**Background**

A civil protection agency equips volunteer rescue teams across the country. They need a small four-rotor drone, flown through goggles, that looks over a site and carries a radio, medicines or a throw line to people who can't be reached. The agency buys by tender over several years, so spares must stay the same and volunteers must be able to fit them.

**Goals**

- Carry a payload of up to 2.5 kg.
- Hover with that payload for 7 minutes and land with a fifth of the charge left.
- Lift 1.75 times the laden weight for 10 seconds, against gusts.
- Camera set by hand anywhere from level to 50° up.
- Control and live picture at 1 km in open view.
- A team replaces a propeller or a broken arm with hand tools and no soldering.

**Constraints**

- 2,000 aircraft a year, at a middle price.
- Ready to fly, battery on and rotors' sweep included: within 550 mm wide, 500 mm long and 220 mm high, to suit the vehicle's tray.
- At most 2 kg with battery, without payload.
- Payloads have four M3 bolts on a 40 mm square, or a 25 mm strap. Laden, the aircraft may start from a stand or a hand.
- The battery charges on the teams' six-cell lithium chargers, 25.2 V when full.
- The goggles receive analogue video at 5.8 GHz; the handset works at 2.4 GHz.
- One spare accessory connection: 5 V, 0.5 A and serial data.
- On each side, a place to tape a marker lamp of 10 g and 15 mm length, outside the rotors' sweep.
- Used outdoors, in dust and light rain.
- The maker is a small drone workshop that assembles by hand. It can't cut carbon-fibre plate.

The designer's answer:

## What 2.5 kg asks of four rotors

I allow 1.6 kg for the aircraft with its battery. Laden, that is 4.1 kg or 40 N, so each rotor hovers at 10 N. The gust case needs 1.75 times that, 17.6 N each. I size drives and arms for 25 N a rotor, which leaves room for steering.

## The propeller the tray allows

Large discs save current, but two must fit one behind the other in 500 mm. Ten-inch propellers need 2 × 254 = 508 mm before any gap. Nine-inch ones, with 40 mm between the tips, would leave only 3 mm to spare. Seven-inch ones fit easily, but hover power rises by 203/178, or 14%, which cuts endurance to about 7.3 minutes. Eight inches, 203 mm, is the choice.

The motors stand 270 mm apart across and 244 mm lengthwise. Blade tips of neighbouring rotors clear each other by 41 mm, and the sweep is 473 × 447 mm. Between the left and right discs there is only 67 mm, so the body is 53 mm wide, apart from ears and lugs above and below the blades. The 75 mm battery lies above the blades.

## Payload below, battery above

The payload needs the underside, so the battery is strapped on top. The main plate carries the electronics, and eight 45 mm standoffs hold the top plate over it. That height leaves 18 mm free above the board stack's screws.

A clamp plate under the arm roots takes the payload on four M3 nuts, whose flanges bear on its upper side, or by a strap through two slots. Feet would get in the payload's way. Empty, the aircraft stands on its eight arm screw heads.

## Arms that can be replaced

A one-piece cross would have fewer joints, but one broken arm would scrap the frame. I use four separate arms, each held by two M3 screws between the main plate and the clamp plate. Thrust presses the arm against the main plate at the outer screw and pulls on the inner one with 25 × 115 / 21 = 137 N, which an M3 bears easily: it yields near 3,200 N.

Carbon plate is ruled out. Aluminium sheet would lie as a metal shield under the control aerials on the rear arms. Phenolic laminate insulates and lets radio through, but it is soft, about 7 GPa, so stiffness sets the arm's section.

At 20 × 8 mm the arm's stress is 25 × 114 / 166 = 17 MPa at its outer root hole. Its end rises 25 × 107³ / (3 × 7,000 × 853) = 1.7 mm. At 6 mm thick it would rise 4 mm. With about 0.1 kg on its end, the arm rings near 60 Hz.

## Ties for the rear arms

The tail reaches back for the antenna, so it can also anchor braces. An inner brace ties each rear arm to it. The outer brace beneath runs on to the side, and its last 20 mm lie outside both discs: that is the lamp's place.

Thrust also leans a rear shaft toward the body, by about 1 mm at its top. A 2 mm cross strip from the shaft to the top plate steadies it, with a ball bearing in the strip's eye so that the rotor turns freely. The bearing is rated at 43,000 rpm, against 18,000 here. The front ends in the camera's open notch and has no such ties.

The strip shapes the rear propellers. A front blade would pass less than 2 mm under it, so the rear blades are flatter and broader, with about 5 mm of room. Their hub is 7 mm high, not 9, because the shaft must also hold the bearing's sleeve. The price is four different propellers to mould and stock.

## Torque, current and charge

A propeller takes an estimated 0.38 N m for 25 N at 18,000 rpm. In laden hover that becomes 0.38 × 10/25 = 0.15 N m at about 11,400 rpm. A 2810 outrunner of 1,100 rpm per volt gives 0.2 N m lasting and 0.38 N m at its peak, and drives the propeller directly. At 8.7 mN m per ampere the peak takes 44 A; a controller channel gives 45 A.

Shaft power in hover is 4 × 0.15 × 1,190 = 714 W. With losses of about a quarter, at 22.2 V, that is 43 A; I allow 46 A. A pack of twelve 21700 cells, six in series and two in parallel, holds 8 Ah. It hovers for 8 × 0.8 × 60 / 46 = 8.3 minutes on four fifths of its charge.

Thrust goes with current to the power of two thirds. The 135 A allowed for 10 s therefore lifts (135/46)^⅔ = 2.0 times the weight, at 0.31 N m a motor. The power plug is an XT90, good for 90 A lasting and 180 A for 10 s. There is no main fuse, because a blown one would drop the aircraft.

The speed controller loses an estimated 11 W at 80 A and 31 W at 135 A. It needs moving air, and the high current must stay short.

## Wires kept away from the blades

Three phase wires run along each arm under a moulded cover. The power leads run level between the plates. The camera's lead has slack along the main plate for the tilt. The accessory lead is tied to a lug beside the body, and its free end may fly loose if nobody plugs it in or ties it back. The nearest disc begins √(94.5² + 121²) − 101.5 = 52 mm from the lug. An end of 100 mm would reach over 40 mm into it, so this one is 44 mm long, plug included; accessories need a longer lead of their own.

The video antenna stands at the tail, where its top rises 75 mm above the battery. The two control aerials lie on the rear covers.

## Making 2,000 a year

All the frame's flat pieces are routed from laminate sheet. This needs no tool of their own, and one arm or strip serves both sides turned over. Standoffs are turned from 7075 aluminium and the bearing sleeves from stainless steel.

Covers are moulded in ASA for sunlight, the antenna holder in PA6, and the camera's soft mounts in TPU. Propellers are moulded in glass-filled nylon, since their twisted blades would be slow to machine. Moulding asks for draft and even walls. The battery pad is die-cut EPDM. The two controller boards are FR4, with their components soldered by reflow. They are then to be lacquered, which the model doesn't show yet, with sockets, solder pads and the barometer's port masked, and the joints are brushed over once the wires are on. Motors, camera, radios, battery, bearings and fasteners are bought, the motors with coated windings and sealed bearings.

## Building and repairing it

Nuts, standoffs and posts go on the main plate first, then arms, clamp plate, motors and front covers. The boards follow from above, then rear covers, braces and camera. The top plate's slot is open aft, so it slides under the wired power inlet and comes off again without unsoldering. Propellers, cross strips and battery come last.

A front propeller needs one nut off. A rear one also needs the strip's top screw out, so that the strip swings aside and lifts off. To change an arm, the motor is unscrewed and stays on its wires, the clamp plate comes off, and the arm drops down. A front arm also needs its two cover screws out; a rear arm needs its brace nut off, and a new wire clip and cable tie.

## Check against the brief

- **Payload, 2.5 kg on the 40 mm square or a strap:** met, starting from a stand or a hand. At twice the weight the clamp plate sees about 12.5 × 30 / 27 = 14 MPa, against some 90 for laminate.
- **Hover for 7 minutes:** met by estimate, 8.3 minutes, or 7.8 if the aircraft weighs 1.8 kg; to be tested.
- **1.75 times the weight for 10 s:** met by estimate, but narrowly on a low pack. It's 2.0 times at 22.2 V, but only 1.8 at 19.8 V and 1.8 kg. To be tested on a low pack; if it falls short, the aircraft must land at a higher voltage.
- **Camera to 50°:** met, 60°. Only screw friction holds it, so a knock can move it.
- **Range of 1 km:** to be tested. The video transmitter gives 2.5 W.
- **Field repair without soldering:** met, with fresh threadlocker on the screws. The four propellers are unmarked and must have their places moulded in.
- **Size:** met, 473 × 447 × 193 mm of 550 × 500 × 220.
- **Mass, 2 kg:** met by estimate. Pack and motors weigh 1.14 kg, the laminate about 0.32 kg and the rest some 0.35 kg, so the whole comes to about 1.8 kg, not 1.6. To be weighed; if it's over, the plates need larger windows.
- **Charger, goggles and handset:** met, with a six-cell pack and its balance lead, analogue video at 5.8 GHz and a 2.4 GHz receiver. The pack has no protection board, so charger and flight controller must watch it.
- **Accessory connection:** met, 5 V through a 0.5 A limiter and a serial pair.
- **Marker lamps:** met, but the braces are fragile. A 10 N knock on the tip gives about 90 MPa at the root, close to what laminate bears. The outer brace must grow from 2.5 to 3.5 mm, which halves that.
- **Dust and light rain:** missed. Boards lie open between the plates, and the motors' bells are open. The boards are to be lacquered and the motors have coated windings and sealed bearings, but nothing shows yet that this is enough. The boards still need a hood that lets cooling air in, and the strips' bearings need seals, not just shields. Before release the aircraft must pass dust and spray tests.
- **2,000 a year at a middle price:** not costed. Four propeller moulds weigh on it, and every piece must be priced before release.
- **Same spares for years:** not secured. Suppliers of the bought parts must commit to them, or a stock must be laid in.

The soft arms are the other weak spot. Rotors pass 60 Hz at 3,600 rpm while starting, so the flight controller's gyro signal must go through a notch filter set to 60 Hz, which the program lacks so far. As 60 Hz is an estimate, the notch's frequency and width must still be tuned in flight.

design.py (build123d, millimetres) builds the pieces and their assembly, and ends with product, the parts list, where each made piece names the folder of its shop programs. Its other words: bodies: what moves as one, the first standing still; joins: how the copies of a body hold; joints: a tree, each at 0 in the pose drawn; holds_by: the pair that keeps a setting, or hand, or load; cables: drawn only; order: each copy with the way it comes from, and how far; show: about six seconds of the product at work; in_place: wound, tied or threaded where it sits; carries: the load of its use; yearly: how many are made in a year; spec: the ratings, loads, sizes and flows of such a product; drives: what moves each axis; tools: tool points with their payload; balances: it walks, flies, swims or balances. Part 1 of 2:

FILE: design.py
"""Braced 8-inch FPV quadcopter. The nose points to -y; left and right are as seen from the nose."""

import math
from functools import cache

from build123d import *


LEFT, RIGHT = SIDES = (-1, 1)
FRONT, REAR = ENDS = (-1, 1)
CORNERS = [(side, end) for end in ENDS for side in SIDES]
ON_FLOOR = (Align.CENTER, Align.CENTER, Align.MIN)
HANGING = (Align.CENTER, Align.CENTER, Align.MAX)

# Rotor layout
MOTOR_X, MOTOR_Y = 135, 122
ARM_ANGLE = {FRONT: 33, REAR: 40}
BLADE_ANGLE = {(LEFT, FRONT): 98, (RIGHT, FRONT): 83, (LEFT, REAR): 117, (RIGHT, REAR): 62}

# Thicknesses and levels
PLATE_T, ARM_T, BRACE_T, PAD_T, COVER_H = 3, 8, 2.5, 3, 7
STANDOFF_D, STANDOFF_L = 6, 45
CLAMP_Z = 3  # the aircraft stands on the heads of its arm screws
ARM_Z = CLAMP_Z + PLATE_T
ARM_TOP = ARM_Z + ARM_T
DECK_Z = ARM_TOP + PLATE_T
TOP_Z = DECK_Z + STANDOFF_L
PAD_Z = TOP_Z + PLATE_T
BATTERY_Z = PAD_Z + PAD_T
OUTER_BRACE_Z = ARM_TOP + COVER_H
INNER_BRACE_Z = OUTER_BRACE_Z + BRACE_T
BRACE_TOP = INNER_BRACE_Z + BRACE_T

# Holes
M3_HOLE, M2_HOLE = 3.2, 2.2
M3_SINK_D, M3_SINK_H = 6.72, 1.86  # the head of ISO 10642 M3
PRESS_NUT_HOLE, PRESS_NUT_D, PRESS_NUT_H, PRESS_NUT_SHANK = 4.2, 6.3, 1.5, 1.5  # M3 broaching nut
ARM_NUT_SHANK, PILOT_HOLE = 6, 4.4  # the arm nuts' shanks pass the main plate and pilot the arms
STANDOFF_THREAD, STANDOFF_DRILL, STANDOFF_TAP_DRILL, STANDOFF_EDGE = 9, 12, 2.5, 0.3

# Arms: "along" runs from the motor to the root, "back" across the arm toward the tail
ARM_W, ARM_L, ARM_PAD_R, ARM_NECK_R, ARM_END_R = 20, 144, 19, 18, 4
TIP_AT, TIP_R, TIP_SLOT_AT, TIP_SLOT_L, TIP_SLOT_W = 23, 7, 21, 9, 5  # alike on all arms
ROOT_HOLES = {FRONT: [(114, 3), (136, -3)], REAR: [(115, 0), (136, 0)]}
MOTOR_PCD, SHAFT_OPENING = 19, 8  # motor foot: 4 x M3 on a 19 mm circle

# Clamp plate: with the main plate and the arm roots it makes a sandwich, and its flat underside takes the payload
CLAMP_FROM, CLAMP_TO, CLAMP_W = 107, 144, 18
PAYLOAD_PITCH, PAYLOAD_SLOT_X, PAYLOAD_SLOT_W, PAYLOAD_SLOT_L = 40, 18, 5, 27  # four M3 threads, and two slots for a 25 mm strap

# Wire covers
COVER_SPAN = {FRONT: (22, 98), REAR: (39, 104)}
COVER_W = {FRONT: 17, REAR: 20}
COVER_WALL, COVER_ROOF, COVER_EDGE, INSIDE_R, DRAFT = 1.5, 1.3, 0.8, 0.6, 1
SHUT_OFF = 5  # open ends lean, since the mould's halves shut on each other there
PEG_D, PEG_L, PEG_HOLE, PEG_BOSS_D = 2.2, 2.5, 2.4, 3.6
COVER_PEGS = {FRONT: [(32, -6.2), (80, 6.2)], REAR: [(70, -7.2), (70, 7.2)]}
COVER_SCREWS = {FRONT: [(along, -back) for along, back in COVER_PEGS[FRONT]], REAR: []}  # one at each end, from below
COVER_SCREW_D, COVER_SCREW_L, COVER_PILOT, COVER_BOSS_D = 2.2, 13, 1.7, 4.4

# Main and top plates
BODY_HALF, NOSE_Y, NOTCH_HALF, PRONG_R = 26.5, -123.5, 15.5, 5.4
STANDOFF_X, STANDOFF_YS = 21, (-118, -66, 48, 125)
BAY_HALF, BAY_Y, TOP_NOTCH_Y, TOP_END_Y = 11, -98, -107, 131
TAIL_HALF, TAIL_END_Y, TAIL_SCREW_X, TAIL_SCREW_Y = 18, 184, 11, 161
INLET_SLOT_HALF, INLET_SLOT_Y = 10.7, 107  # open aft, so that the top plate slides off the wired inlet
LUG_X, LUG_Y, LUG_ANGLE, LUG_BAR = 40.5, 1, 60, 4  # the side lead is tied to a bar between the plate's edge and a hole
MAIN_OUTLINE = [(BAY_HALF, BAY_Y, 3), (BAY_HALF, -112, 3), (NOTCH_HALF, -116.5, 2), (NOTCH_HALF, NOSE_Y, PRONG_R), (BODY_HALF, NOSE_Y, PRONG_R),
                (BODY_HALF, -69, 5), (44, -70, 4), (49, -61, 3), (47, -49, 8), (BODY_HALF, -27.3, 8), (44.7, 4.3, 3), (BODY_HALF, 16, 6), (58, 46, 4), (47, 60, 4),
                (BODY_HALF, 56, 8), (BODY_HALF, TOP_END_Y, 10), (TAIL_HALF, 146, 10), (TAIL_HALF, TAIL_END_Y, 5)]
EAR_X, EAR_FROM, EAR_TO = 31.5, 105, 117  # the cross strips hang under these ears
TOP_OUTLINE = [(NOTCH_HALF, TOP_NOTCH_Y, 2), (NOTCH_HALF, NOSE_Y, PRONG_R), (BODY_HALF, NOSE_Y, PRONG_R), (BODY_HALF, EAR_FROM - 8, 8), (EAR_X, EAR_FROM, 6), (EAR_X, EAR_TO, 6),
               (BODY_HALF - 1, TOP_END_Y, PRONG_R), (INLET_SLOT_HALF, TOP_END_Y, 3), (INLET_SLOT_HALF, INLET_SLOT_Y, 2)]
MAIN_WINDOWS = [(-78, 16, 20), (0, 20, 34), (100, 20, 38), (134, 18, 18)]  # y, width, length
WINDOW_R = 4
TRUSS_Y, TRUSS_PITCH, TRUSS_BAYS, TRUSS_RIB = -42, 40, 4, 4  # cross-braced windows of the top plate

# Braces
BRACE_W, BRACE_ANGLE, JUNCTION_AT, INNER_ANGLE, INNER_SHIFT = 10, 55, 48, 54, 1.6
BRACE_SPACER_D, TAIL_SLEEVE_D, SLEEVE_PLAY = 5, 6, 0.2  # metal takes the clamp of the braces' screws, past the mouldings
OUTER_BRACE_L, BRACE_END_X = 108, 4
BRACE_LAP, BRACE_SCREW_AT = 16, 6.3  # the inner brace is bonded on the outer one, over its screw
BRACE_FOOT, BRACE_HEEL_Y, BRACE_NECK_Y = [(14.5, -9.5, 0.8), (11, -1, 12), (5, 5.2, 8)], 1, 6  # the inner brace's foot curls outward to a point

# Cross strips: one from each rear hub to the top plate, 5 mm above the blades. A ball bearing in the eye lets the rotor turn
STRIP_W, STRIP_T, STRIP_L, STRIP_OFFSET, STRIP_ANGLE, EYE_D, EYE_NECK = 9, 2, 109, 6, 2.5, 17, 8
STRIP_POST_H = 10
STRIP_Z = TOP_Z - STRIP_POST_H - STRIP_T
EYE_BEARING_BORE, EYE_BEARING_D, EYE_BEARING_W, EYE_RACE, EYE_FLANGE_D, EYE_FLANGE_T = 7, 11, 3, 8.1, 12.2, 0.6  # MF117ZZ
SLEEVE_D, SLEEVE_T, SLEEVE_EDGE, SLEEVE_PROUD, BOND_PLAY = 12, 1.5, 0.3, 0.3, 0.04  # the nut clamps the propeller through this sleeve, past the bearing

# Battery pad
PAD_HALF, PAD_FROM, PAD_TO, PAD_R, PAD_NOTCH = 23.5, -100.5, 82, 4, 4
PAD_WINDOW_W, PAD_WINDOW_L, PAD_WINDOW_Y, PAD_WINDOW_PITCH = 22, 52, -64, 58

# Camera: 19 mm micro size, M12 lens
CAMERA_W, CAMERA_DEPTH, CAMERA_Y, CAMERA_Z, CAMERA_TILT, CAMERA_TILT_MAX = 19, 12, -100, 35, 15, 60  # flown between level and this tilt
CAMERA_SLACK = (1, -82), (5, -42)  # its lead lies along the main plate, with length to spare for the tilt
CAMERA_SWING = -64, 216  # only its two screws hold it; loosened, it turns until the lens lies on the main plate
LENS_D, LENS_L, LENS_FRONT, LENS_THREAD, GLASS_D = 17.5, 5, 19, 12, 15
MOUNT_D, MOUNT_BORE, MOUNT_FLANK, CHEEK_T, CHEEK_END_Y, RIB_W = 11.2, 6.1, 33, 4.4, -89, 7
MOUNT_DRAFT = 0.5
WASHER_D, WASHER_T, WASHER_SEAT, WASHER_PLAY = 5, 0.3, 1, 0.3  # ISO 7089 M2, sunk in the cheek

# Antenna holder and video antenna: SMA coupling, 1/4-36 thread in a 6.5 mm panel hole
SMA_D, SMA_PITCH, SMA_HOLE, SMA_AF, SMA_THREAD_L, SMA_NUT_H = 6.35, 0.706, 6.5, 8, 11, 2
ANTENNA_Y, ANTENNA_Z, ANTENNA_LEAN, ANTENNA_L, STEM_D, STEM_BEND = 174, 38, 10, 136, 4.5, 17
CAP_D, CAP_H, CAP_NECK_D, CAP_NECK_L, CAP_WALL = 18.5, 11.5, 7.5, 7, 1
HOLDER_BOSS_D, TOWER_HALF, TOWER_FROM, TOWER_TO, TOWER_WALL, SHELF_T = 9.6, 8.5, 5.5, 21.5, 2.5, 2
HOLDER_FOOT_HALF, HOLDER_FOOT_FROM, HOLDER_FOOT_T, HOLDER_SCREW_X, HOLDER_SCREW_AT, HOLDER_PEG_AT = 17, -5.5, 2.5, 12.5, 17, 9
SMA_HEX_H, SMA_POCKET_AF = 2, 8.2  # the jack's hexagon lies in a pocket, against the torque on the antenna

# Motor: 2810 outrunner, twelve slots and fourteen poles
BELL_D, BELL_Z, RING_WALL, RING_TOP, RIM_TOP, SEAT_D, SEAT_Z, SPOKES, SPOKE_W = 36, 6.5, 1, 21.5, 24, 13, 26, 8, 1.6
STATOR_D, STATOR_H, STATOR_Z, TEETH, TOOTH_W, COIL_RISE = 28, 10, 9, 12, 2.4, 2.5
POLES, MAGNET_ARC, AIR_GAP = 14, 19, 0.25
FOOT_D, FOOT_W, FOOT_H, TUBE_D = 27, 6, 4.5, 13
SHAFT_D, SHAFT_TOP, SHAFT_BORE, COLLAR_T = 5, 47, 3, 1
BEARING_D, BEARING_W, BEARING_RACE, BEARING_ZS = 11, 5, 6.9, (2.5, 17)  # 685, 5 x 11 x 5
SHAFT_WASHER_T = 0.6

# Propellers: 8 x 4 inch, three blades. The rear pair is broader and flatter, with pointed tips that lead, and runs under the cross strips
BLADES, PROP_PITCH, HUB_D, HUB_BORE, HUB_CROWN, BORE_DRAFT, ROOT_R = 3, 102, 16, 5.05, 0.15, 0.55, 0.8
HUB_H = {FRONT: 9, REAR: 7}
HUB_POCKET_AT, HUB_POCKET_W, HUB_POCKET_ARC, HUB_ROOF = 4.8, 2, 64, 2.5  # between the blades' roots
BLADE_TAIL, BLADE_CAMBER, BLADE_DROOP = 0.5, 0.04, 2
BLADE_ROWS = {  # radius, leading edge, trailing edge, thickness, height of the nose, steepest angle
    FRONT: [(4, 5, -5, 4.4, 5.7, 14), (9, 5.5, -5.8, 4.1, 6.1, 16), (14, 6.7, -7.2, 3.6, 6.9, 19), (20, 8, -9, 3, 7.7, 21), (27, 9.1, -10.3, 2.5, 8, 23), (35, 10.1, -10.6, 2.2, 8, 23),
            (43, 10.6, -10.4, 2, 8, 23), (51, 10.5, -9.9, 1.9, 8, 23), (59, 10.2, -9.1, 1.7, 7.7, 23), (67, 9.6, -8.3, 1.6, 7.2, 23), (75, 8.6, -7.7, 1.4, 6.7, 23), (82, 7.2, -7.5, 1.4, 6.4, 23),
            (88, 5.5, -7.5, 1.3, 6.2, 23), (94, 3.2, -7.8, 1.2, 5.9, 23), (98, 1, -8, 1.1, 5.7, 23), (100.2, -0.8, -7.3, 1, 5.5, 23), (101.4, -2.8, -5.8, 1, 5.2, 23)],
    REAR: [(4, 5.5, -5.5, 4.2, 3.2, 7), (9, 6.7, -7, 4.2, 3.4, 7),  # a wide, low root, in line with the pull of the blade
           (14, 8.2, -8.8, 3.5, 3.6, 10), (20, 10.1, -11.3, 3, 3.9, 11), (27, 11.2, -12.8, 2.5, 4.1, 12), (35, 11.5, -13.8, 2.2, 4.4, 13),
           (43, 11.1, -14.2, 2, 4.7, 14), (51, 10.3, -14.1, 1.9, 4.9, 14), (59, 9.4, -13.2, 1.7, 5.1, 14), (67, 8.5, -11.8, 1.6, 5.3, 14), (75, 7.8, -9.7, 1.4, 5.4, 14), (82, 7.5, -7.3, 1.4, 5.4, 14),
           (88, 7.4, -4.9, 1.3, 5.4, 14), (94, 7.4, -1.9, 1.2, 5.4, 14), (98, 7.4, 0.6, 1.1, 5.4, 14), (100.2, 7.2, 2.5, 1, 5.3, 14), (101.3, 6.4, 4, 1, 5.2, 14)]}
HUB_TOP = {end: SEAT_Z + HUB_H[end] for end in ENDS}
EYE_BEARING_Z = STRIP_Z - EYE_FLANGE_T - ARM_TOP
NUT_Z = {FRONT: HUB_TOP[FRONT], REAR: EYE_BEARING_Z + EYE_BEARING_W + SLEEVE_PROUD}

# Board stack: 30.5 mm square pattern, 4 mm holes for M3 grommets
STACK_PITCH, BOARD_T, BOARD_HOLE, BOARD_R, SPACER_H, POST_H = 30.5, 1.6, 4, 3, 3, 5
GROMMET_D, GROMMET_LOW, GROMMET_H = 6, 2.5, 8
ESC_W, ESC_L, FC_W = 56, 56, 44
ESC_Z = DECK_Z + POST_H + GROMMET_LOW
FC_Z = ESC_Z + GROMMET_H
STACK_TOP = DECK_Z + POST_H + 2 * GROMMET_H
PHASE_PAD_X, PHASE_PAD_YS, PHASE_HOLE = 26, (21.5, 12.9, 4.3), 1.6
POWER_PAD_X, POWER_PAD_Y, POWER_HOLE = 7.4, 24.3, 3.7
CAPACITOR_PAD_X, CAPACITOR_HOLE = 2.5, 1
HARNESS_X, CAMERA_SOCKET_X, RECEIVER_SOCKET_Y, SIDE_SOCKET_Y, SOCKET_RISE = -4, 6.5, 5.5, -6, 1.5  # JST SH, 1 mm pitch

# Rear bay
CAPACITOR_D, CAPACITOR_L, CAPACITOR_Y = 12.5, 25, 36
RECEIVER_W, RECEIVER_L, RECEIVER_H, RECEIVER_Y = 22, 13, 4, 71
VTX_W, VTX_T, VTX_FIN_H, VTX_Y = 37, 4, 6, 100
LEAD_FROM, LEAD_TO, LEAD_Z = 46, 87, 42  # the power leads' level run

# Receiver aerials and their ties
AERIAL_W, AERIAL_H, AERIAL_FROM, AERIAL_L, TIE_AT, TIE_W, TIE_T, CLIP_AT = 3.5, 2.5, 55, 15, 58, 2.5, 1, 32

# Battery: 6S2P of 21700 cells, in padding and shrink wrap
BATTERY_W, BATTERY_H, BATTERY_FROM, BATTERY_TO, BATTERY_R, BATTERY_END_R = 75, 50, -76, 86, 12, 7
CELL_D, CELL_L, CELL_PITCH, CELL_Y, LINK_T = 21.2, 70, 21.8, -71, 0.6
JOINT_R, JOINT_PITCH, JOINT_Y, JOINT_Z, SEAM_W, SEAM_RISE = 10, 25.5, 83, 40, 1.2, 0.4  # the bulges over the leads' joints; the wrap's seam
BALANCE_Y, BALANCE_PITCH, BALANCE_WAYS = 99, 2.5, 7  # JST XH
STRAP_W, STRAP_T, STRAP_YS, STRAP_END_Z, BUCKLE_Z = 25, 2.5, (-47, 66), 82, 101

# Power plugs: XT90, pins 11 mm apart
XT90_W, XT90_T, XT90_H, XT90_PINS, XT90_PIN_D, XT90_DEPTH, XT90_Y = 21, 10, 12, 11, 4.5, 10, 114
XT90_GRIP, XT90_COVER_W, XT90_COVER_H = 5, 18, 18
XT90_SCREWS, XT90_FLANGE_W, XT90_FLANGE_T, XT90_SHROUD = 32, 12, 4, 13  # panel plug: two M3 holes, and a nylon shroud over its solder cups

# Side lead
SIDE_PLUG_AT, SIDE_PLUG_TURN, SIDE_PLUG_DROOP = (-51.7, 15.4, 7.54), 240, 30  # its tip is 44 mm of lead and plug from the tie, too short to reach a blade
SIDE_PLUG_W, SIDE_PLUG_L, SIDE_PLUG_H = 12.5, 12, 10
LEAD_D = 2.6  # over its four wires

# Wires: outside diameters of 10 AWG, 18 AWG and 28 AWG silicone wire
POWER_WIRE, PHASE_WIRE, SIGNAL_WIRE, PHASE_PITCH = 5.3, 2.2, 0.8, 2.4


def polar(radius, angle):
    return radius * math.cos(math.radians(angle)), radius * math.sin(math.radians(angle))


def on_arm(side, end, along, back=0):
    """The place in plan of a point on an arm."""
    cos, sin = polar(1, ARM_ANGLE[end])
    return side * (MOTOR_X - along * cos - end * back * sin), end * (MOTOR_Y - along * sin) + back * cos


def arm_place(side, end, z, along=0):
    """A frame on an arm, with x toward its root."""
    return Pos(*on_arm(side, end, along), z) * Rot(0, 0, math.degrees(math.atan2(*(-end * polar(1, ARM_ANGLE[end])[1], -side * polar(1, ARM_ANGLE[end])[0]))))


def both_halves(corners):
    return [*corners, *((-x, y, r) for x, y, r in reversed(corners))]


def rounded(corners):
    """A polygon whose corners (x, y, radius) are rounded."""
    with BuildSketch(mode=Mode.PRIVATE) as outline:
        turning = sum(a[0] * b[1] - a[1] * b[0] for a, b in zip(corners, [*corners[1:], corners[0]]))
        Polygon(*[corner[:2] for corner in corners][::1 if turning > 0 else -1], align=None)
        for x, y, radius in corners:
            if radius:
                fillet(outline.vertices().sort_by_distance((x, y, 0))[0], radius)
    return outline.sketch


def square(pitch, y=0):
    return [(side * pitch / 2, y + end * pitch / 2) for side, end in CORNERS]


STANDOFFS = [(side * STANDOFF_X, y) for y in STANDOFF_YS for side in SIDES]
ARM_SCREWS = {end: [on_arm(side, end, *hole) for side in SIDES for hole in ROOT_HOLES[end]] for end in ENDS}
STACK_SCREWS, VTX_SCREWS, PAYLOAD_NUTS = square(STACK_PITCH), square(STACK_PITCH, VTX_Y), square(PAYLOAD_PITCH)
TAIL_SCREWS = [(side * TAIL_SCREW_X, TAIL_SCREW_Y) for side in SIDES]
HOLDER_SCREWS, HOLDER_PEGS = ([(side * HOLDER_SCREW_X, TAIL_SCREW_Y + at) for side in SIDES] for at in (HOLDER_SCREW_AT, HOLDER_PEG_AT))
JUNCTION = on_arm(RIGHT, REAR, JUNCTION_AT)
BRACE_HOLE = JUNCTION_AT + polar(BRACE_SCREW_AT, BRACE_ANGLE + ARM_ANGLE[REAR])[0], polar(BRACE_SCREW_AT, BRACE_ANGLE + ARM_ANGLE[REAR])[1]  # along and back, on the rear arm
BRACE_SCREWS = [on_arm(side, REAR, *BRACE_HOLE) for side in SIDES]
STRIP_END = Vector(STRIP_L, -STRIP_OFFSET).rotate(Axis.Z, -STRIP_ANGLE)
STRIP_SCREWS = [(side * (MOTOR_X - STRIP_END.X), MOTOR_Y + STRIP_END.Y) for side in SIDES]
PLUG_SCREWS = [(side * XT90_SCREWS / 2, XT90_Y) for side in SIDES]
LUG_HOLES = [(side * (LUG_X + x), LUG_Y + y) for side in SIDES for x, y in [polar(LUG_BAR / 2 + TIE_T, LUG_ANGLE + 90)]]
MOTOR_HOLES = [polar(MOTOR_PCD / 2, 45 + 90 * k) for k in range(4)]



def arm(end, holes):
    flank = math.degrees(math.acos((ARM_PAD_R - TIP_R) / TIP_AT))
    tip = Vector(-TIP_AT, 0)
    with BuildPart() as part:
        with BuildSketch() as plan:
            Circle(ARM_PAD_R)
            with Locations(tip):
                Circle(TIP_R)
            Polygon(polar(ARM_PAD_R, 180 - flank), tip + polar(TIP_R, 180 - flank), tip + polar(TIP_R, 180 + flank), polar(ARM_PAD_R, 180 + flank), align=None)
            Rectangle(ARM_L, ARM_W, align=(Align.MIN, Align.CENTER))
            fillet(plan.vertices().group_by(Axis.X)[-1], ARM_END_R)
            fillet([v for v in plan.vertices() if abs(abs(v.Y) - ARM_W / 2) < 0.01 and 0 < v.X < ARM_PAD_R], ARM_NECK_R)
            with Locations((-TIP_SLOT_AT, 0)):
                SlotOverall(TIP_SLOT_L, TIP_SLOT_W, mode=Mode.SUBTRACT)
        extrude(amount=ARM_T)
        Hole(SHAFT_OPENING / 2)
        with Locations(*MOTOR_HOLES, *holes):
            Hole(M3_HOLE / 2)
        with Locations(*ROOT_HOLES[end]):
            Hole(PILOT_HOLE / 2)
        with Locations(*COVER_PEGS[end], *COVER_SCREWS[end]):
            Hole(PEG_HOLE / 2)
    return part.part


def make_front_arm():
    return arm(FRONT, [])


def make_rear_arm():
    return arm(REAR, [BRACE_HOLE])


def make_main_plate():
    with BuildPart() as plate:
        extrude(rounded(both_halves(MAIN_OUTLINE)), PLATE_T)
        with BuildSketch():
            for y, width, length in MAIN_WINDOWS:
                with Locations((0, y)):
                    RectangleRounded(width, length, WINDOW_R)
        extrude(amount=PLATE_T, mode=Mode.SUBTRACT)
        with Locations(*STANDOFFS, *STACK_SCREWS, *VTX_SCREWS, *LUG_HOLES):
            Hole(M3_HOLE / 2)
        with Locations(*ARM_SCREWS[FRONT], *ARM_SCREWS[REAR], *TAIL_SCREWS, *HOLDER_SCREWS):
            Hole(PRESS_NUT_HOLE / 2)
        with Locations(*HOLDER_PEGS):
            Hole(PEG_HOLE / 2)
    return plate.part


def make_top_plate():
    reach, gap = (TRUSS_PITCH - TRUSS_RIB) / 2, TRUSS_RIB / math.sqrt(2)
    with BuildPart() as plate:
        extrude(rounded(both_halves(TOP_OUTLINE)), PLATE_T)
        for y in (TRUSS_Y + bay * TRUSS_PITCH for bay in range(TRUSS_BAYS)):
            for way in SIDES:
                extrude(rounded([(way * gap, y, 2), (way * reach, y - reach + gap, 2), (way * reach, y + reach - gap, 2)]), PLATE_T, mode=Mode.SUBTRACT)
                extrude(rounded([(0, y + way * gap, 2), (gap - reach, y + way * reach, 2), (reach - gap, y + way * reach, 2)]), PLATE_T, mode=Mode.SUBTRACT)
        with Locations(*STANDOFFS, *STRIP_SCREWS):
            Hole(M3_HOLE / 2)
        with Locations(*PLUG_SCREWS):
            Hole(PRESS_NUT_HOLE / 2)
    return plate.part


def make_clamp_plate():
    def wing(end):
        """From the notch between a pair of arms, round the right one's screws, to the waist."""
        cos, sin = polar(1, ARM_ANGLE[end])
        waist = (MOTOR_X - BODY_HALF + CLAMP_W / 2 * sin) / cos
        return [(*on_arm(RIGHT, end, along, way * end * CLAMP_W / 2), r) for along, way, r in ((CLAMP_TO, 1, 8), (CLAMP_FROM, 1, 5), (CLAMP_FROM, -1, 5), (waist, -1, 8))]

    with BuildPart() as plate:
        extrude(rounded(both_halves(wing(FRONT) + wing(REAR)[::-1])), PLATE_T)
        with BuildSketch(), GridLocations(2 * PAYLOAD_SLOT_X, 0, 2, 1):
            RectangleRounded(PAYLOAD_SLOT_W, PAYLOAD_SLOT_L, 2)
        extrude(amount=PLATE_T, mode=Mode.SUBTRACT)
        with Locations(*ARM_SCREWS[FRONT], *ARM_SCREWS[REAR]):
            Hole(M3_HOLE / 2)
        with Locations(*PAYLOAD_NUTS):
            Hole(PRESS_NUT_HOLE / 2)
    return plate.part


def make_outer_brace():
    """Its origin lies over the arm's middle, and x runs to its free end."""
    with BuildPart() as brace:
        with BuildSketch(), Locations((-BRACE_LAP, 0)):
            RectangleRounded(OUTER_BRACE_L + BRACE_LAP, BRACE_W, 1.5, align=(Align.MIN, Align.CENTER))
        extrude(amount=BRACE_T)
        with Locations((-BRACE_SCREW_AT, 0, BRACE_T)):
            CounterSinkHole(M3_HOLE / 2, M3_SINK_D / 2, counter_sink_angle=90)
    return brace.part


def inner_brace():
    tail_y, tail_x = TAIL_SCREW_Y - JUNCTION[1], BRACE_END_X - JUNCTION[0]
    cos, sin = polar(1, INNER_ANGLE)
    edge = lambda way, y: ((way * BRACE_W / 2 - y * cos) / sin - INNER_SHIFT, y)
    aft, fore = tail_y + BRACE_W / 2, tail_y - BRACE_W / 2
    corners = [*BRACE_FOOT, (*edge(1, BRACE_NECK_Y), 3), (*edge(1, aft), 4), (tail_x, aft, 3), (tail_x, fore, 3), (*edge(-1, fore), 4), (*edge(-1, BRACE_HEEL_Y), 6)]
    with BuildPart() as brace:
        extrude(rounded(corners), BRACE_T)
        with Locations((TAIL_SCREW_X - JUNCTION[0], tail_y)):
            Hole(M3_HOLE / 2)
    return brace.part


def make_right_inner_brace():
    return inner_brace()


def make_left_inner_brace():
    return mirror(inner_brace(), Plane.YZ)


def make_cross_strip():
    """Its origin lies on the motor's axis, and x runs toward the body."""
    neck, end = Vector(EYE_NECK, -STRIP_OFFSET), Vector(STRIP_L, -STRIP_OFFSET)
    flank = math.degrees(math.atan2(neck.Y, neck.X) - math.acos((EYE_D - STRIP_W) / 2 / neck.length))
    with BuildPart() as strip:
        with BuildSketch() as plan:
            Circle(EYE_D / 2)
            SlotCenterPoint((neck + end) / 2, end, STRIP_W)
            Polygon((0, 0), polar(EYE_D / 2, flank), neck + polar(STRIP_W / 2, flank), neck, align=None)
            fillet(plan.vertices().sort_by_distance((EYE_D / 2, STRIP_W / 2 - STRIP_OFFSET, 0))[0], 3)
        extrude(amount=STRIP_T)
        Hole((EYE_BEARING_D + BOND_PLAY) / 2)
        with Locations(end):
            Hole(M3_HOLE / 2)
    return strip.part


SLEEVE_SHOULDER, SLEEVE_H = EYE_BEARING_Z - HUB_TOP[REAR], NUT_Z[REAR] - HUB_TOP[REAR]


def make_bearing_sleeve():
    with BuildPart() as sleeve:
        Cylinder(SLEEVE_D / 2, SLEEVE_T, align=ON_FLOOR)
        Cylinder(EYE_RACE / 2, SLEEVE_SHOULDER, align=ON_FLOOR)
        Cylinder((EYE_BEARING_BORE - BOND_PLAY) / 2, SLEEVE_H, align=ON_FLOOR)
        chamfer(sleeve.edges().group_by(Axis.Z)[-1], SLEEVE_EDGE / 2)
        Hole(HUB_BORE / 2)
        chamfer(sleeve.edges().group_by(Axis.Z)[0].sort_by(SortBy.RADIUS)[0], SLEEVE_EDGE)
    return sleeve.part


def make_standoff():
    point = STANDOFF_TAP_DRILL / 2 / math.tan(math.radians(59))
    with BuildPart() as post:
        Cylinder(STANDOFF_D / 2, STANDOFF_L, align=ON_FLOOR)
        chamfer(post.edges().filter_by(GeomType.CIRCLE), STANDOFF_EDGE)
        with Locations(Location(), Pos(0, 0, STANDOFF_L) * Rot(180, 0, 0)):
            Cylinder(1.5, STANDOFF_THREAD, align=ON_FLOOR, mode=Mode.SUBTRACT)  # M3
            Cylinder(STANDOFF_TAP_DRILL / 2, STANDOFF_DRILL, align=ON_FLOOR, mode=Mode.SUBTRACT)
            with Locations((0, 0, STANDOFF_DRILL)):
                Cone(STANDOFF_TAP_DRILL / 2, 0, point, align=ON_FLOOR, mode=Mode.SUBTRACT)
    return post.part


PAD_NOTCHES = [corner for y in STANDOFF_YS[1:3] for corner in ((PAD_HALF, y - PAD_NOTCH, 1), (STANDOFF_X - PAD_NOTCH, y - PAD_NOTCH, 3), (STANDOFF_X - PAD_NOTCH, y + PAD_NOTCH, 3), (PAD_HALF, y + PAD_NOTCH, 1))]  # round the screw heads
PAD_OUTLINE = both_halves([(PAD_HALF, PAD_FROM, PAD_R), *PAD_NOTCHES, (PAD_HALF, PAD_TO, PAD_R)])
PAD_WINDOWS = [both_halves([(PAD_WINDOW_W / 2, PAD_WINDOW_Y + k * PAD_WINDOW_PITCH + way * PAD_WINDOW_L / 2, 1) for way in ENDS]) for k in range(3)]


def make_battery_pad():
    with BuildPart() as pad:
        extrude(rounded(PAD_OUTLINE), PAD_T)
        for window in PAD_WINDOWS:
            extrude(rounded(window), PAD_T, mode=Mode.SUBTRACT)
    return pad.part


# Moulded covers and holder

def cover_length(end):
    """What lies between a cover's two leaning ends."""
    start, stop = COVER_SPAN[end]
    with BuildPart() as length:
        with BuildSketch(Plane.XZ), Locations(((start + stop) / 2, 0)):
            Trapezoid(stop - start, COVER_H, 90 - SHUT_OFF, align=(Align.CENTER, Align.MIN))
        extrude(amount=COVER_W[end], both=True)
    return length.part


def cover_channel(end):
    """The room for the wires, open at both ends of a cover, with the holes that open into it."""
    depth, taper = COVER_H - COVER_ROOF, COVER_H * math.tan(math.radians(DRAFT))
    with BuildPart() as channel:
        with BuildSketch(), Locations((sum(COVER_SPAN[end]) / 2, 0)):
            Rectangle(COVER_SPAN[end][1] - COVER_SPAN[end][0] + 4, COVER_W[end] - 2 * COVER_WALL)
        extrude(amount=depth, taper=DRAFT)
        fillet(channel.edges().group_by(Axis.Z)[-1].filter_by(Axis.X), INSIDE_R)
        with Locations(*COVER_PEGS[end]):
            Cone(PEG_BOSS_D / 2, PEG_BOSS_D / 2 + taper, COVER_H, align=ON_FLOOR, mode=Mode.SUBTRACT)
        if end == FRONT:
            with Locations(*COVER_SCREWS[end]):
                Cone(COVER_BOSS_D / 2, COVER_BOSS_D / 2 + taper, COVER_H, align=ON_FLOOR, mode=Mode.SUBTRACT)
                Cylinder(COVER_PILOT / 2, depth, align=ON_FLOOR)
        else:
            with Locations(*[(BRACE_HOLE[0], side * BRACE_HOLE[1]) for side in SIDES]):  # the cover serves either arm
                Cone((BRACE_SPACER_D + SLEEVE_PLAY) / 2 + taper, (BRACE_SPACER_D + SLEEVE_PLAY) / 2, COVER_H, align=ON_FLOOR)
        add(cover_length(end), mode=Mode.INTERSECT)
    return channel.part


def wire_cover(end):
    start, stop = COVER_SPAN[end]
    with BuildPart() as cover:
        with BuildSketch(), Locations(((start + stop) / 2, 0)):
            Rectangle(stop - start, COVER_W[end])
        extrude(amount=COVER_H, taper=DRAFT)
        fillet(cover.edges().group_by(Axis.Z)[-1].filter_by(Axis.X), COVER_EDGE)
        add(cover_length(end), mode=Mode.INTERSECT)
        add(cover_channel(end), mode=Mode.SUBTRACT)
        with Locations(*COVER_PEGS[end]):
            Cylinder(PEG_D / 2, PEG_L, align=HANGING)
        chamfer(cover.edges().group_by(Axis.Z)[0], 0.3)
    return cover.part


def make_front_wire_cover():
    return wire_cover(FRONT)


def make_rear_wire_cover():
    return wire_cover(REAR)


def behind_tower_front():
    """What lies behind the tower's leaning front."""
    height = ANTENNA_Z - DECK_Z
    with BuildPart() as behind:
        with BuildSketch(Plane.YZ), Locations((TOWER_FROM, 0)):
            Trapezoid(TOWER_TO, height, 90 - SHUT_OFF, 90, align=Align.MIN)
        extrude(amount=HOLDER_FOOT_HALF, both=True)
    return behind.part


def holder_room():
    """The room for the SMA jack, open below and toward the nose, with the pocket for its hexagon."""
    ceiling = ANTENNA_Z - SHELF_T - SMA_HEX_H - DECK_Z
    with BuildPart() as room:
        with BuildSketch(), Locations((0, TOWER_TO - TOWER_WALL)):
            Rectangle(2 * (TOWER_HALF - TOWER_WALL), TOWER_TO - TOWER_WALL, align=(Align.CENTER, Align.MAX))
        extrude(amount=ceiling, taper=DRAFT)
        fillet(room.edges() - room.edges().group_by(Axis.Z)[0], INSIDE_R)
        with BuildSketch(Plane.XY.offset(ceiling)), Locations((0, ANTENNA_Y - TAIL_SCREW_Y)):
            RegularPolygon(SMA_POCKET_AF / 2, 6, major_radius=False)
        extrude(amount=SMA_HEX_H)
        add(behind_tower_front(), mode=Mode.INTERSECT)
    return room.part


def make_antenna_holder():
    # Its foot lies on the tail, held down before and beside the tower, and its shelf takes the SMA jack
    with BuildPart() as holder:
        with BuildSketch(), Locations((0, TOWER_TO / 2)):
            RectangleRounded(2 * TOWER_HALF, TOWER_TO, 1.5)
        extrude(amount=ANTENNA_Z - DECK_Z, taper=DRAFT)
        add(behind_tower_front(), mode=Mode.INTERSECT)
        with BuildSketch(), Locations((0, HOLDER_FOOT_FROM)):
            RectangleRounded(2 * HOLDER_FOOT_HALF, TAIL_END_Y - TAIL_SCREW_Y - HOLDER_FOOT_FROM, 4, align=(Align.CENTER, Align.MIN))
        extrude(amount=HOLDER_FOOT_T, taper=DRAFT)
        with BuildSketch(), GridLocations(2 * TAIL_SCREW_X, 0, 2, 1):
            Circle(HOLDER_BOSS_D / 2)
        extrude(amount=INNER_BRACE_Z - DECK_Z, taper=DRAFT)
        fillet([e for e in holder.edges() if abs(e.center().Z - HOLDER_FOOT_T) < 0.01 and abs(e.center().X) < TOWER_HALF and TOWER_FROM + 1 < e.center().Y < TOWER_TO], INSIDE_R)
        add(holder_room(), mode=Mode.SUBTRACT)
        with Locations((0, ANTENNA_Y - TAIL_SCREW_Y)):
            Hole(SMA_HOLE / 2)
        with GridLocations(2 * TAIL_SCREW_X, 0, 2, 1):
            Hole((TAIL_SLEEVE_D + SLEEVE_PLAY) / 2)
        with Locations((0, HOLDER_SCREW_AT)), GridLocations(2 * HOLDER_SCREW_X, 0, 2, 1):
            Hole(M3_HOLE / 2)
        with Locations((0, HOLDER_PEG_AT)), GridLocations(2 * HOLDER_SCREW_X, 0, 2, 1):
            Cylinder(PEG_D / 2, PEG_L, align=HANGING)
        chamfer(holder.edges().group_by(Axis.Z)[0], 0.3)
    return holder.part


# Camera mounts: soft TPU, whose cheeks keep the camera's screws tight

MOUNT_PIVOT = CAMERA_Y - STANDOFF_YS[0], CAMERA_Z - DECK_Z
RIB_X = CAMERA_W / 2 - STANDOFF_X
WASHER_X = BAY_HALF - STANDOFF_X + CHEEK_T - WASHER_SEAT


@cache
def camera_mount():
    """A sleeve for the front standoff, with a cheek toward the camera."""
    inner, back, radius = BAY_HALF - STANDOFF_X, CHEEK_END_Y - STANDOFF_YS[0], MOUNT_D / 2
    outer, (x, y), slope = inner + CHEEK_T, polar(radius, 180 + MOUNT_FLANK), math.tan(math.radians(MOUNT_FLANK))
    knee_y = y + (x - inner) / slope
    with BuildPart() as mount:
        with BuildSketch() as plan:
            Circle(radius)
            add(rounded([(x, y, 0), (0, 0, 0), (outer, -outer / slope, 3), (outer, back, 1.5), (inner, back, 1.5), (inner, knee_y, 3)]))
            fillet(plan.vertices().sort_by_distance((*polar(radius, 90 + MOUNT_FLANK), 0))[0], 1.5)
        extrude(amount=STANDOFF_L, taper=MOUNT_DRAFT)
        with BuildSketch(Plane.YZ.offset(RIB_X)) as rib, Locations((MOUNT_PIVOT[0], 0)):  # the camera is clamped against this rib
            Trapezoid(RIB_W + 1, MOUNT_PIVOT[1] + RIB_W, 90 - DRAFT, align=(Align.CENTER, Align.MIN))
            fillet(rib.vertices().group_by(Axis.Y)[-1], 2)
        extrude(amount=CHEEK_T)
        Hole(MOUNT_BORE / 2)
        chamfer([e for e in mount.edges().group_by(Axis.Z)[0].filter_by(GeomType.CIRCLE) if abs(e.radius - MOUNT_BORE / 2) < 0.01], 0.5)
        with Locations(Plane.YZ.offset(outer)), Locations(MOUNT_PIVOT):
            CounterBoreHole(M2_HOLE / 2, WASHER_D / 2 + WASHER_PLAY, WASHER_SEAT)
    return mount.part


def make_right_camera_mount():
    return camera_mount()


def make_left_camera_mount():
    return mirror(camera_mount(), Plane.YZ)


# Propellers

def blade_line(row, hand, u):
    """A point of a blade's camber line, at u from the leading (0) to the trailing edge (1)."""
    radius, leading, trailing, _, nose, steepest = row
    chord = leading - trailing
    rise = chord * min(PROP_PITCH / (2 * math.pi * radius), math.tan(math.radians(steepest)))
    height = nose - rise * u + BLADE_CAMBER * chord * 4 * u * (1 - u)
    return Vector(radius, hand * (leading - chord * u), height - BLADE_DROOP * (radius / BLADE_ROWS[FRONT][-1][0]) ** 2)


def blade_section(row, hand):
    """An aerofoil from its tail's land, round its nose and back; thickest at a third of the chord."""
    tail = max(BLADE_TAIL, 0.3 * row[3])
    stations = [k / 8 for k in range(-8, 9)]
    points = [blade_line(row, hand, t * t) + Vector(0, 0, 1.3 * (row[3] - tail) * t * (1 - t * t) + tail / 2 * math.tanh(8 * t)) for t in stations]
    return Face(Wire([Edge.make_spline(points, parameters=stations), Edge.make_line(points[-1], points[0])]))


@cache
def propeller(end, hand):
    """hand: 1 turns anticlockwise seen from above, -1 clockwise."""
    rim, between, height = HUB_D / 2 - HUB_CROWN, 180 / BLADES, HUB_H[end]
    with BuildPart() as blade:
        loft([blade_section(row, hand) for row in BLADE_ROWS[end]])
    with BuildPart() as prop:
        with BuildSketch(Plane.XZ.rotated((0, 0, between))):
            with BuildLine():
                ThreePointArc((rim, 0), (HUB_D / 2, height / 2), (rim, height))  # crowned, for draft both ways
                Polyline((rim, height), (0, height), (0, 0), (rim, 0))
            make_face()
        revolve(axis=Axis.Z)
        with PolarLocations(0, BLADES):
            add(blade.part)
        fillet([e for e in prop.edges().filter_by(GeomType.BSPLINE) if all(math.hypot((e @ t).X, (e @ t).Y) < HUB_D / 2 + 0.1 for t in (0, 0.5, 1))], ROOT_R)
        with BuildSketch():  # cored from below
            for k in range(BLADES):
                with BuildLine(mode=Mode.PRIVATE):
                    arc = CenterArc((0, 0), HUB_POCKET_AT, (2 * k + 1) * between - HUB_POCKET_ARC / 2, HUB_POCKET_ARC)
                SlotArc(arc, HUB_POCKET_W)
        extrude(amount=height - HUB_ROOF, taper=DRAFT, mode=Mode.SUBTRACT)
        Cone(HUB_BORE / 2 + height * math.tan(math.radians(BORE_DRAFT)), HUB_BORE / 2, height, align=ON_FLOOR, mode=Mode.SUBTRACT)
    return prop.part


def make_anticlockwise_propeller():
    return propeller(FRONT, 1)


def make_clockwise_propeller():
    return propeller(FRONT, -1)


def make_rear_anticlockwise_propeller():
    return propeller(REAR, 1)


def make_rear_clockwise_propeller():
    return propeller(REAR, -1)


# Boards

PHASE_PADS = {(side, end): [(side * PHASE_PAD_X, end * y) for y in PHASE_PAD_YS] for side, end in CORNERS}
POWER_PADS = [(side * POWER_PAD_X, POWER_PAD_Y) for side in SIDES]  # plus, minus
CAPACITOR_PADS = [(side * CAPACITOR_PAD_X, POWER_PAD_Y + 1) for side in SIDES]


def make_speed_controller():
    with BuildPart() as board:
        with BuildSketch():
            RectangleRounded(ESC_W, ESC_L, BOARD_R)
        extrude(amount=BOARD_T)
        for places, d in ((STACK_SCREWS, BOARD_HOLE), (sum(PHASE_PADS.values(), []), PHASE_HOLE), (POWER_PADS, POWER_HOLE), (CAPACITOR_PADS, CAPACITOR_HOLE)):
            with Locations(*places):
                Hole(d / 2)
    return board.part


def make_flight_controller():
    with BuildPart() as board:
        with BuildSketch():
            RectangleRounded(FC_W, FC_W, BOARD_R)
        extrude(amount=BOARD_T)
        with Locations(*STACK_SCREWS):
            Hole(BOARD_HOLE / 2)
    return board.part


# Bought: the motor, with its origin on the mounting face

def tube(outside, bore, height, z=0):
    with BuildPart() as ring:
        with BuildSketch(Plane.XY.offset(z)):
            Circle(outside / 2)
            Circle(bore / 2, mode=Mode.SUBTRACT)
        extrude(amount=height)
    return ring.part


def make_motor_base():
    with BuildPart() as base:
        with BuildSketch():
            for turn in (45, 135):
                SlotOverall(FOOT_D, FOOT_W, rotation=turn)
            Circle(TUBE_D / 2 + 0.5)
        extrude(amount=FOOT_H)
        Cylinder(TUBE_D / 2, BEARING_ZS[1] + BEARING_W, align=ON_FLOOR)
        Hole(BEARING_D / 2 - 0.8)
        Cylinder(BEARING_D / 2, BEARING_ZS[0] + BEARING_W, align=ON_FLOOR, mode=Mode.SUBTRACT)
        with Locations((0, 0, BEARING_ZS[1])):
            Cylinder(BEARING_D / 2, BEARING_W, align=ON_FLOOR, mode=Mode.SUBTRACT)
        with Locations(*MOTOR_HOLES):
            Hole(1.5)
    return base.part


def make_stator_core():
    radius = STATOR_D / 2
    with BuildPart() as core:
        with BuildSketch(Plane.XY.offset(STATOR_Z)):
            Circle(radius)
            Circle(radius - 1, mode=Mode.SUBTRACT)
            with PolarLocations(radius, TEETH, 180 / TEETH):
                Rectangle(4, 1.6, mode=Mode.SUBTRACT)  # slot openings
            with PolarLocations(radius / 2, TEETH):
                Rectangle(radius - 1, TOOTH_W)
            Circle(TUBE_D / 2 + 1.5)
            Circle(TUBE_D / 2, mode=Mode.SUBTRACT)
        extrude(amount=STATOR_H)
    return core.part


def make_stator_winding():
    middle, height = STATOR_Z + STATOR_H / 2, STATOR_H + 2 * COIL_RISE
    with BuildPart() as coil:
        for radius, width in ((TUBE_D / 2 + 1.7, 4), (STATOR_D / 2 - 1.6, 6)):
            with BuildSketch(Plane.YZ.offset(radius)), Locations((0, middle)):
                RectangleRounded(width, height, 1.7)
        loft()
        with Locations((0, 0, middle)):
            Box(STATOR_D, TOOTH_W, STATOR_H, mode=Mode.SUBTRACT)
    with BuildPart() as winding:
        add(tube(TUBE_D + 5, TUBE_D + 1, COIL_RISE - 0.6, STATOR_Z - COIL_RISE + 0.3))  # the links between the coils
        with PolarLocations(0, TEETH):
            add(coil.part)
    return winding.part


def make_flux_ring():
    return tube(BELL_D, BELL_D - 2 * RING_WALL, RING_TOP - BELL_Z, BELL_Z)


def make_magnet():
    inside, outside = STATOR_D / 2 + AIR_GAP, BELL_D / 2 - RING_WALL
    with BuildPart() as magnet:
        with BuildSketch(Plane.XZ), Locations((inside, STATOR_Z)):
            Rectangle(outside - inside, STATOR_H, align=Align.MIN)
        revolve(axis=Axis.Z, revolution_arc=MAGNET_ARC)
    return magnet.part


def make_bell_cap():
    rim, bore, bearing_top = BELL_D / 2, BELL_D / 2 - RING_WALL, BEARING_ZS[1] + BEARING_W
    with BuildPart() as cap:
        with BuildSketch(Plane.XZ):
            Polygon((SHAFT_D / 2, bearing_top + COLLAR_T), (BEARING_RACE / 2, bearing_top + COLLAR_T), (SEAT_D / 2, bearing_top + 1.5),
                    (bore - 1.5, bearing_top + 0.5), (bore - 1.5, STATOR_Z + STATOR_H), (bore, STATOR_Z + STATOR_H), (bore, RING_TOP), (rim, RING_TOP), (rim, RIM_TOP - 0.6),
                    (rim - 0.6, RIM_TOP), (bore - 1, RIM_TOP), (SEAT_D / 2, SEAT_Z - 0.8), (SEAT_D / 2, SEAT_Z), (SHAFT_D / 2, SEAT_Z), align=None)
        revolve(axis=Axis.Z)
        with BuildSketch(Plane.XY.offset(bearing_top)) as windows:
            Circle(bore - 1.1)
            Circle(SEAT_D / 2 + 0.5, mode=Mode.SUBTRACT)
            with PolarLocations(rim / 2, SPOKES):
                Rectangle(rim, SPOKE_W, mode=Mode.SUBTRACT)
            fillet(windows.vertices(), 0.8)
        extrude(amount=SEAT_Z, mode=Mode.SUBTRACT)
    return cap.part


def make_motor_shaft():
    with BuildPart() as shaft:
        add(tube(SHAFT_D, SHAFT_BORE, SHAFT_TOP - BEARING_ZS[0], BEARING_ZS[0]))
        add(tube(BEARING_RACE, SHAFT_BORE, COLLAR_T, BEARING_ZS[1] + BEARING_W))  # the propeller nut draws the cap onto this collar
        chamfer(shaft.edges().group_by(Axis.Z)[-1].sort_by(SortBy.RADIUS)[-1], 0.4)
    return shaft.part


def make_bearing_inner_ring():
    return tube(BEARING_RACE, SHAFT_D, BEARING_W)


def make_bearing_outer_ring():
    return tube(BEARING_D, BEARING_RACE + 0.2, BEARING_W)  # with its balls and seals


def make_strip_bearing_inner_ring():
    return tube(EYE_RACE, EYE_BEARING_BORE, EYE_BEARING_W)


def make_strip_bearing_outer_ring():
    with BuildPart() as ring:  # with its balls and shields
        add(tube(EYE_BEARING_D, EYE_RACE + 0.2, EYE_BEARING_W))
        add(tube(EYE_FLANGE_D, EYE_RACE + 0.2, EYE_FLANGE_T))
    return ring.part


def make_shaft_washer():
    return tube(BEARING_RACE, M3_HOLE, SHAFT_WASHER_T, BEARING_ZS[0] - SHAFT_WASHER_T)

# Bought: fasteners

def screw(d, length, head_d, head_h, key, button):
    with BuildPart() as part:
        with BuildSketch(Plane.XZ):
            with BuildLine():
                Polyline((0, head_h), (0, -length), (0.38 * d, -length), (d / 2, 0.12 * d - length), (d / 2, 0), (head_d / 2, 0), (head_d / 2, 0.25 if button else 0.9 * head_h))
                if button:
                    RadiusArc((head_d / 2, 0.25), (0.65 * key, head_h), -0.45 * head_d)
                    Line((0.65 * key, head_h), (0, head_h))
                else:
                    Polyline((head_d / 2, 0.9 * head_h), (head_d / 2 - 0.1 * head_h, head_h), (0, head_h))
            make_face()
        revolve(axis=Axis.Z)
        with BuildSketch(Plane.XY.offset(head_h)):
            RegularPolygon(key / 2, 6, major_radius=False)
        extrude(amount=-0.6 * head_h, mode=Mode.SUBTRACT)
    return part.part


def make_button_screw(length):
    return screw(3, length, 5.7, 1.65, 2, button=True)  # ISO 7380 M3


def make_countersunk_screw(length):
    with BuildPart() as part:  # ISO 10642 M3
        with BuildSketch(Plane.XZ):
            Polygon((0, 0), (0, -length), (1.2, -length), (1.5, 0.3 - length), (1.5, -M3_SINK_H), (M3_SINK_D / 2, 0), align=None)
        revolve(axis=Axis.Z)
        with BuildSketch():
            RegularPolygon(1, 6, major_radius=False)
        extrude(amount=-1.1, mode=Mode.SUBTRACT)
    return part.part


def make_cap_screw(length, d=3):
    return screw(d, length, *{3: (5.5, 3, 2.5), 2: (3.8, 2, 1.5)}[d], button=False)  # ISO 4762


def make_cover_screw():
    return screw(COVER_SCREW_D, COVER_SCREW_L, 4.2, 1.8, 1.5, button=False)  # pan head, forms its own thread


def nut(d, flats, hex_h, height=0, flange=0):
    with BuildPart() as part:
        with BuildSketch():
            RegularPolygon(flats / 2, 6, major_radius=False)
        extrude(amount=hex_h)
        if height:
            Cylinder(0.47 * flats, height, align=ON_FLOOR)
            fillet(part.edges().group_by(Axis.Z)[-1], 0.1 * flats)
        if flange:
            Cylinder(flange / 2, 1, align=ON_FLOOR)
            with Locations((0, 0, 1)):
                Cone(flange / 2, 0.47 * flats, 1, align=ON_FLOOR)
        Hole(d / 2)
    return part.part


def make_lock_nut():
    return nut(3, 5.5, 2.4, 4)  # ISO 10511 M3


def make_propeller_nut():
    return nut(SHAFT_D, 8, 5, 7.1, 11.8)  # DIN 6926 M5


def make_sma_nut():
    return nut(SMA_D, SMA_AF, SMA_NUT_H)


def press_nut(shank):
    with BuildPart() as part:
        Cylinder(PRESS_NUT_D / 2, PRESS_NUT_H, align=ON_FLOOR)
        Cylinder(PRESS_NUT_HOLE / 2, shank, align=HANGING)  # its knurl, 4.7 across, cuts into the hole's wall
        chamfer(part.edges().group_by(Axis.Z)[0], 0.3)
        Hole(1.5)
    return part.part


def make_press_nut():
    return press_nut(PRESS_NUT_SHANK)


def make_arm_nut():
    return press_nut(ARM_NUT_SHANK)


def make_board_spacer():
    return nut(3, 5.5, SPACER_H)


def make_brace_spacer():
    return tube(BRACE_SPACER_D, 3, COVER_H)  # M3


def make_tail_sleeve():
    return tube(TAIL_SLEEVE_D, M3_HOLE, INNER_BRACE_Z - DECK_Z)


def make_stack_post():
    return nut(3, 5.5, POST_H)


def make_strip_post():
    return nut(3, 5.5, STRIP_POST_H)


def make_camera_washer():
    return tube(WASHER_D, M2_HOLE, WASHER_T)


def make_grommet():
    with BuildPart() as grommet:
        add(tube(GROMMET_D, 3.05, GROMMET_H))
        chamfer(grommet.edges().filter_by(GeomType.CIRCLE).sort_by(SortBy.RADIUS)[-2:], 0.5)
        add(tube(GROMMET_D + 1, BOARD_HOLE, BOARD_T, GROMMET_LOW), mode=Mode.SUBTRACT)
    return grommet.part


# Bought: camera and radio

def make_camera_case():
    """The pivot is the x axis, and the lens looks along -y."""
    with BuildPart() as case:
        Box(CAMERA_W, CAMERA_DEPTH, CAMERA_W)
        fillet(case.edges().filter_by(Axis.Y), 2)
        with BuildSketch(Plane.XY):
            front, neck = -LENS_FRONT, LENS_THREAD / 2
            ribs = [(r, -CAMERA_DEPTH / 2 - y) for k in range(3) for r, y in ((neck + 0.6, 2 * k + 1), (neck + 0.6, 2 * k + 2.2), (neck, 2 * k + 2.2), (neck, 2 * k + 3))]
            Polygon((0, front + 1), (GLASS_D / 2, front + 1), (GLASS_D / 2, front), (LENS_D / 2 - 0.5, front), (LENS_D / 2, front + 0.5), (LENS_D / 2, front + LENS_L),
                    *ribs[::-1], (neck + 0.6, 0), (0, 0), align=None)
        revolve(axis=Axis.Y)
        with Locations(Plane.XZ.offset(CAMERA_DEPTH / 2)), GridLocations(CAMERA_W - 4, CAMERA_W - 4, 2, 2):
            Cylinder(1.2, 0.5, align=ON_FLOOR)  # case screws
        with Locations(Plane.YZ.offset(CAMERA_W / 2), Plane.ZY.offset(CAMERA_W / 2)):
            Hole(1, 4)  # M2
    return case.part


def make_camera_lens():
    with BuildPart() as lens:
        with BuildSketch(Plane.XY):
            with BuildLine():
                Polyline((0, -LENS_FRONT - 0.6), (0, 1 - LENS_FRONT), (GLASS_D / 2, 1 - LENS_FRONT), (GLASS_D / 2, 0.6 - LENS_FRONT))
                TangentArc((0, -LENS_FRONT - 0.6), (GLASS_D / 2, 0.6 - LENS_FRONT), tangent=(1, 0))
            make_face()
        revolve(axis=Axis.Y)
    return lens.part


def make_video_transmitter():
    with BuildPart() as unit:
        with BuildSketch():
            RectangleRounded(VTX_W, VTX_W, BOARD_R)
        extrude(amount=VTX_T)
        with Locations((0, 0, VTX_T)), GridLocations(3, 0, 8, 1):
            Box(1, VTX_W - 2, VTX_FIN_H, align=ON_FLOOR)  # heat sink
        with Locations(*STACK_SCREWS):
            Hole(M3_HOLE / 2)
    return unit.part


def make_receiver():
    with BuildPart() as unit:
        Box(RECEIVER_W, RECEIVER_L, RECEIVER_H, align=ON_FLOOR)
        fillet(unit.edges().filter_by(Axis.X), 1)  # in its shrink sleeve
    return unit.part


def make_capacitor():
    with BuildPart() as can:
        Cylinder(CAPACITOR_D / 2, CAPACITOR_L, align=ON_FLOOR)
        fillet(can.edges().filter_by(GeomType.CIRCLE), 0.8)
    return can.part


def make_aerial():
    with BuildPart() as sleeve:
        Box(AERIAL_L, AERIAL_W, AERIAL_H, align=(Align.MIN, Align.CENTER, Align.MIN))
        fillet(sleeve.edges().filter_by(Axis.X).group_by(Axis.Z)[-1], 1.2)
    return sleeve.part


def make_sma_jack():
    """A right-angle bulkhead jack; its origin is the face that bears under the shelf."""
    with BuildPart() as jack:
        Cylinder(SMA_D / 2, SMA_THREAD_L, align=ON_FLOOR)
        with BuildSketch():
            RegularPolygon(SMA_AF / 2, 6, major_radius=False)
        extrude(amount=-SMA_HEX_H)
        Box(6, 6, 7, align=HANGING)
        with Locations(Pos(0, 0, -4.5) * Rot(90, 0, 0)):
            Cylinder(1.6, 6, align=ON_FLOOR)
    return jack.part


WHIP = Pos(0, 0, STEM_BEND) * Rot(-ANTENNA_LEAN, 0, 0)  # the stem is bent back above its plug


def make_antenna_stem():
    with BuildPart() as stem:
        with BuildSketch():
            RegularPolygon(SMA_AF / 2, 6, major_radius=False)
        extrude(amount=7)
        Cylinder(STEM_D / 2 + 0.4, STEM_BEND + 1, align=ON_FLOOR)
        with Locations(WHIP):
            Cylinder(STEM_D / 2, ANTENNA_L - CAP_WALL - 3, align=ON_FLOOR)
            with Locations((0, 0, ANTENNA_L - CAP_H + CAP_WALL + 2), (0, 0, ANTENNA_L - CAP_WALL - 3)):
                Cylinder(CAP_D / 2 - CAP_WALL - 1, 0.8, align=ON_FLOOR)  # radiating discs
        Cylinder(SMA_D / 2, SMA_THREAD_L - SHELF_T - SMA_NUT_H - 1, align=ON_FLOOR, mode=Mode.SUBTRACT)
    return stem.part


def make_antenna_cap():
    with BuildPart() as cap:
        with Locations((0, 0, ANTENNA_L)):
            Cylinder(CAP_D / 2, CAP_H, align=HANGING)
            fillet(cap.edges().filter_by(GeomType.CIRCLE), 1.2)
            Cylinder(CAP_NECK_D / 2, CAP_H + CAP_NECK_L, align=HANGING)
        with Locations((0, 0, ANTENNA_L - CAP_WALL)):
            Cylinder(CAP_D / 2 - CAP_WALL, CAP_H - 2 * CAP_WALL, align=HANGING, mode=Mode.SUBTRACT)
            Cylinder(STEM_D / 2, CAP_H + CAP_NECK_L, align=HANGING, mode=Mode.SUBTRACT)
    return cap.part


def make_arm_tie():
    """Drawn tight round a rear arm, its cover and the aerial; its head lies on the cover's rear side."""
    half, cover, crown = ARM_W / 2, ARM_T + COVER_H, ARM_T + COVER_H + AERIAL_H
    inside = [(half, 0, 0), (half, cover, 0), (AERIAL_W / 2, crown, 0)]
    outside = [(half + TIE_T, -TIE_T, TIE_T), (half + TIE_T, cover + 0.7 * TIE_T, TIE_T), (AERIAL_W / 2 + 0.2, crown + TIE_T, TIE_T)]
    with BuildPart() as tie:
        extrude(Plane.YZ * (rounded(both_halves(outside)) - rounded(both_halves(inside))), TIE_W / 2, both=True)
        with Locations((0, half, cover - 3.5)):
            Box(4.7, 3.6, 5, align=(Align.CENTER, Align.MIN, Align.CENTER))
    return tie.part


def make_lead_tie():
    """Drawn tight round the side lead and the main plate's bar; x points out over the plate's edge."""
    loop = lambda out: rounded(both_halves([(LUG_BAR / 2 + out, -PLATE_T - out, out), (LUG_BAR / 2 + out, LEAD_D + out, 1 + out)]))
    with BuildPart() as tie:
        extrude(Plane.XZ * (loop(TIE_T) - loop(0)), TIE_W / 2, both=True)
        with Locations((LUG_BAR / 2 + 0.2, 0, -1)):
            Box(3.6, 4.7, 5, align=(Align.MIN, Align.CENTER, Align.CENTER))
            Box(9, TIE_W, TIE_T, align=(Align.MIN, Align.CENTER, Align.CENTER))  # its tail
    return tie.part


def make_wire_clip():
    half = PHASE_PITCH + PHASE_WIRE / 2 + 0.2
    arch = lambda out: rounded(both_halves([(half + out, 0, 0), (half + out, PHASE_WIRE + 0.3 + out, 0.8 + out)]))
    with BuildPart() as clip:
        Box(2 * TIE_W, 4 * half, 0.6, align=ON_FLOOR)
        extrude(Plane.YZ * arch(0.8), TIE_W / 2, both=True)
        extrude(Plane.YZ * arch(0), TIE_W, both=True, mode=Mode.SUBTRACT)
    return clip.part


def make_balance_plug():
    with BuildPart() as plug:
        Box(BALANCE_WAYS * BALANCE_PITCH + 0.7, 7.5, 4.1, align=(Align.CENTER, Align.MIN, Align.MIN))
        Box(BALANCE_WAYS * BALANCE_PITCH + 2.3, 1, 4.1, align=(Align.CENTER, Align.MIN, Align.MIN))
    return plug.part


# Bought: battery, straps and plugs

CELL_PLACES = [(x * CELL_PITCH, CELL_Y + row * (CELL_L + LINK_T), BATTERY_H / 2 + z * CELL_PITCH / 2) for row in range(2) for z in SIDES for x in (-1, 0, 1)]
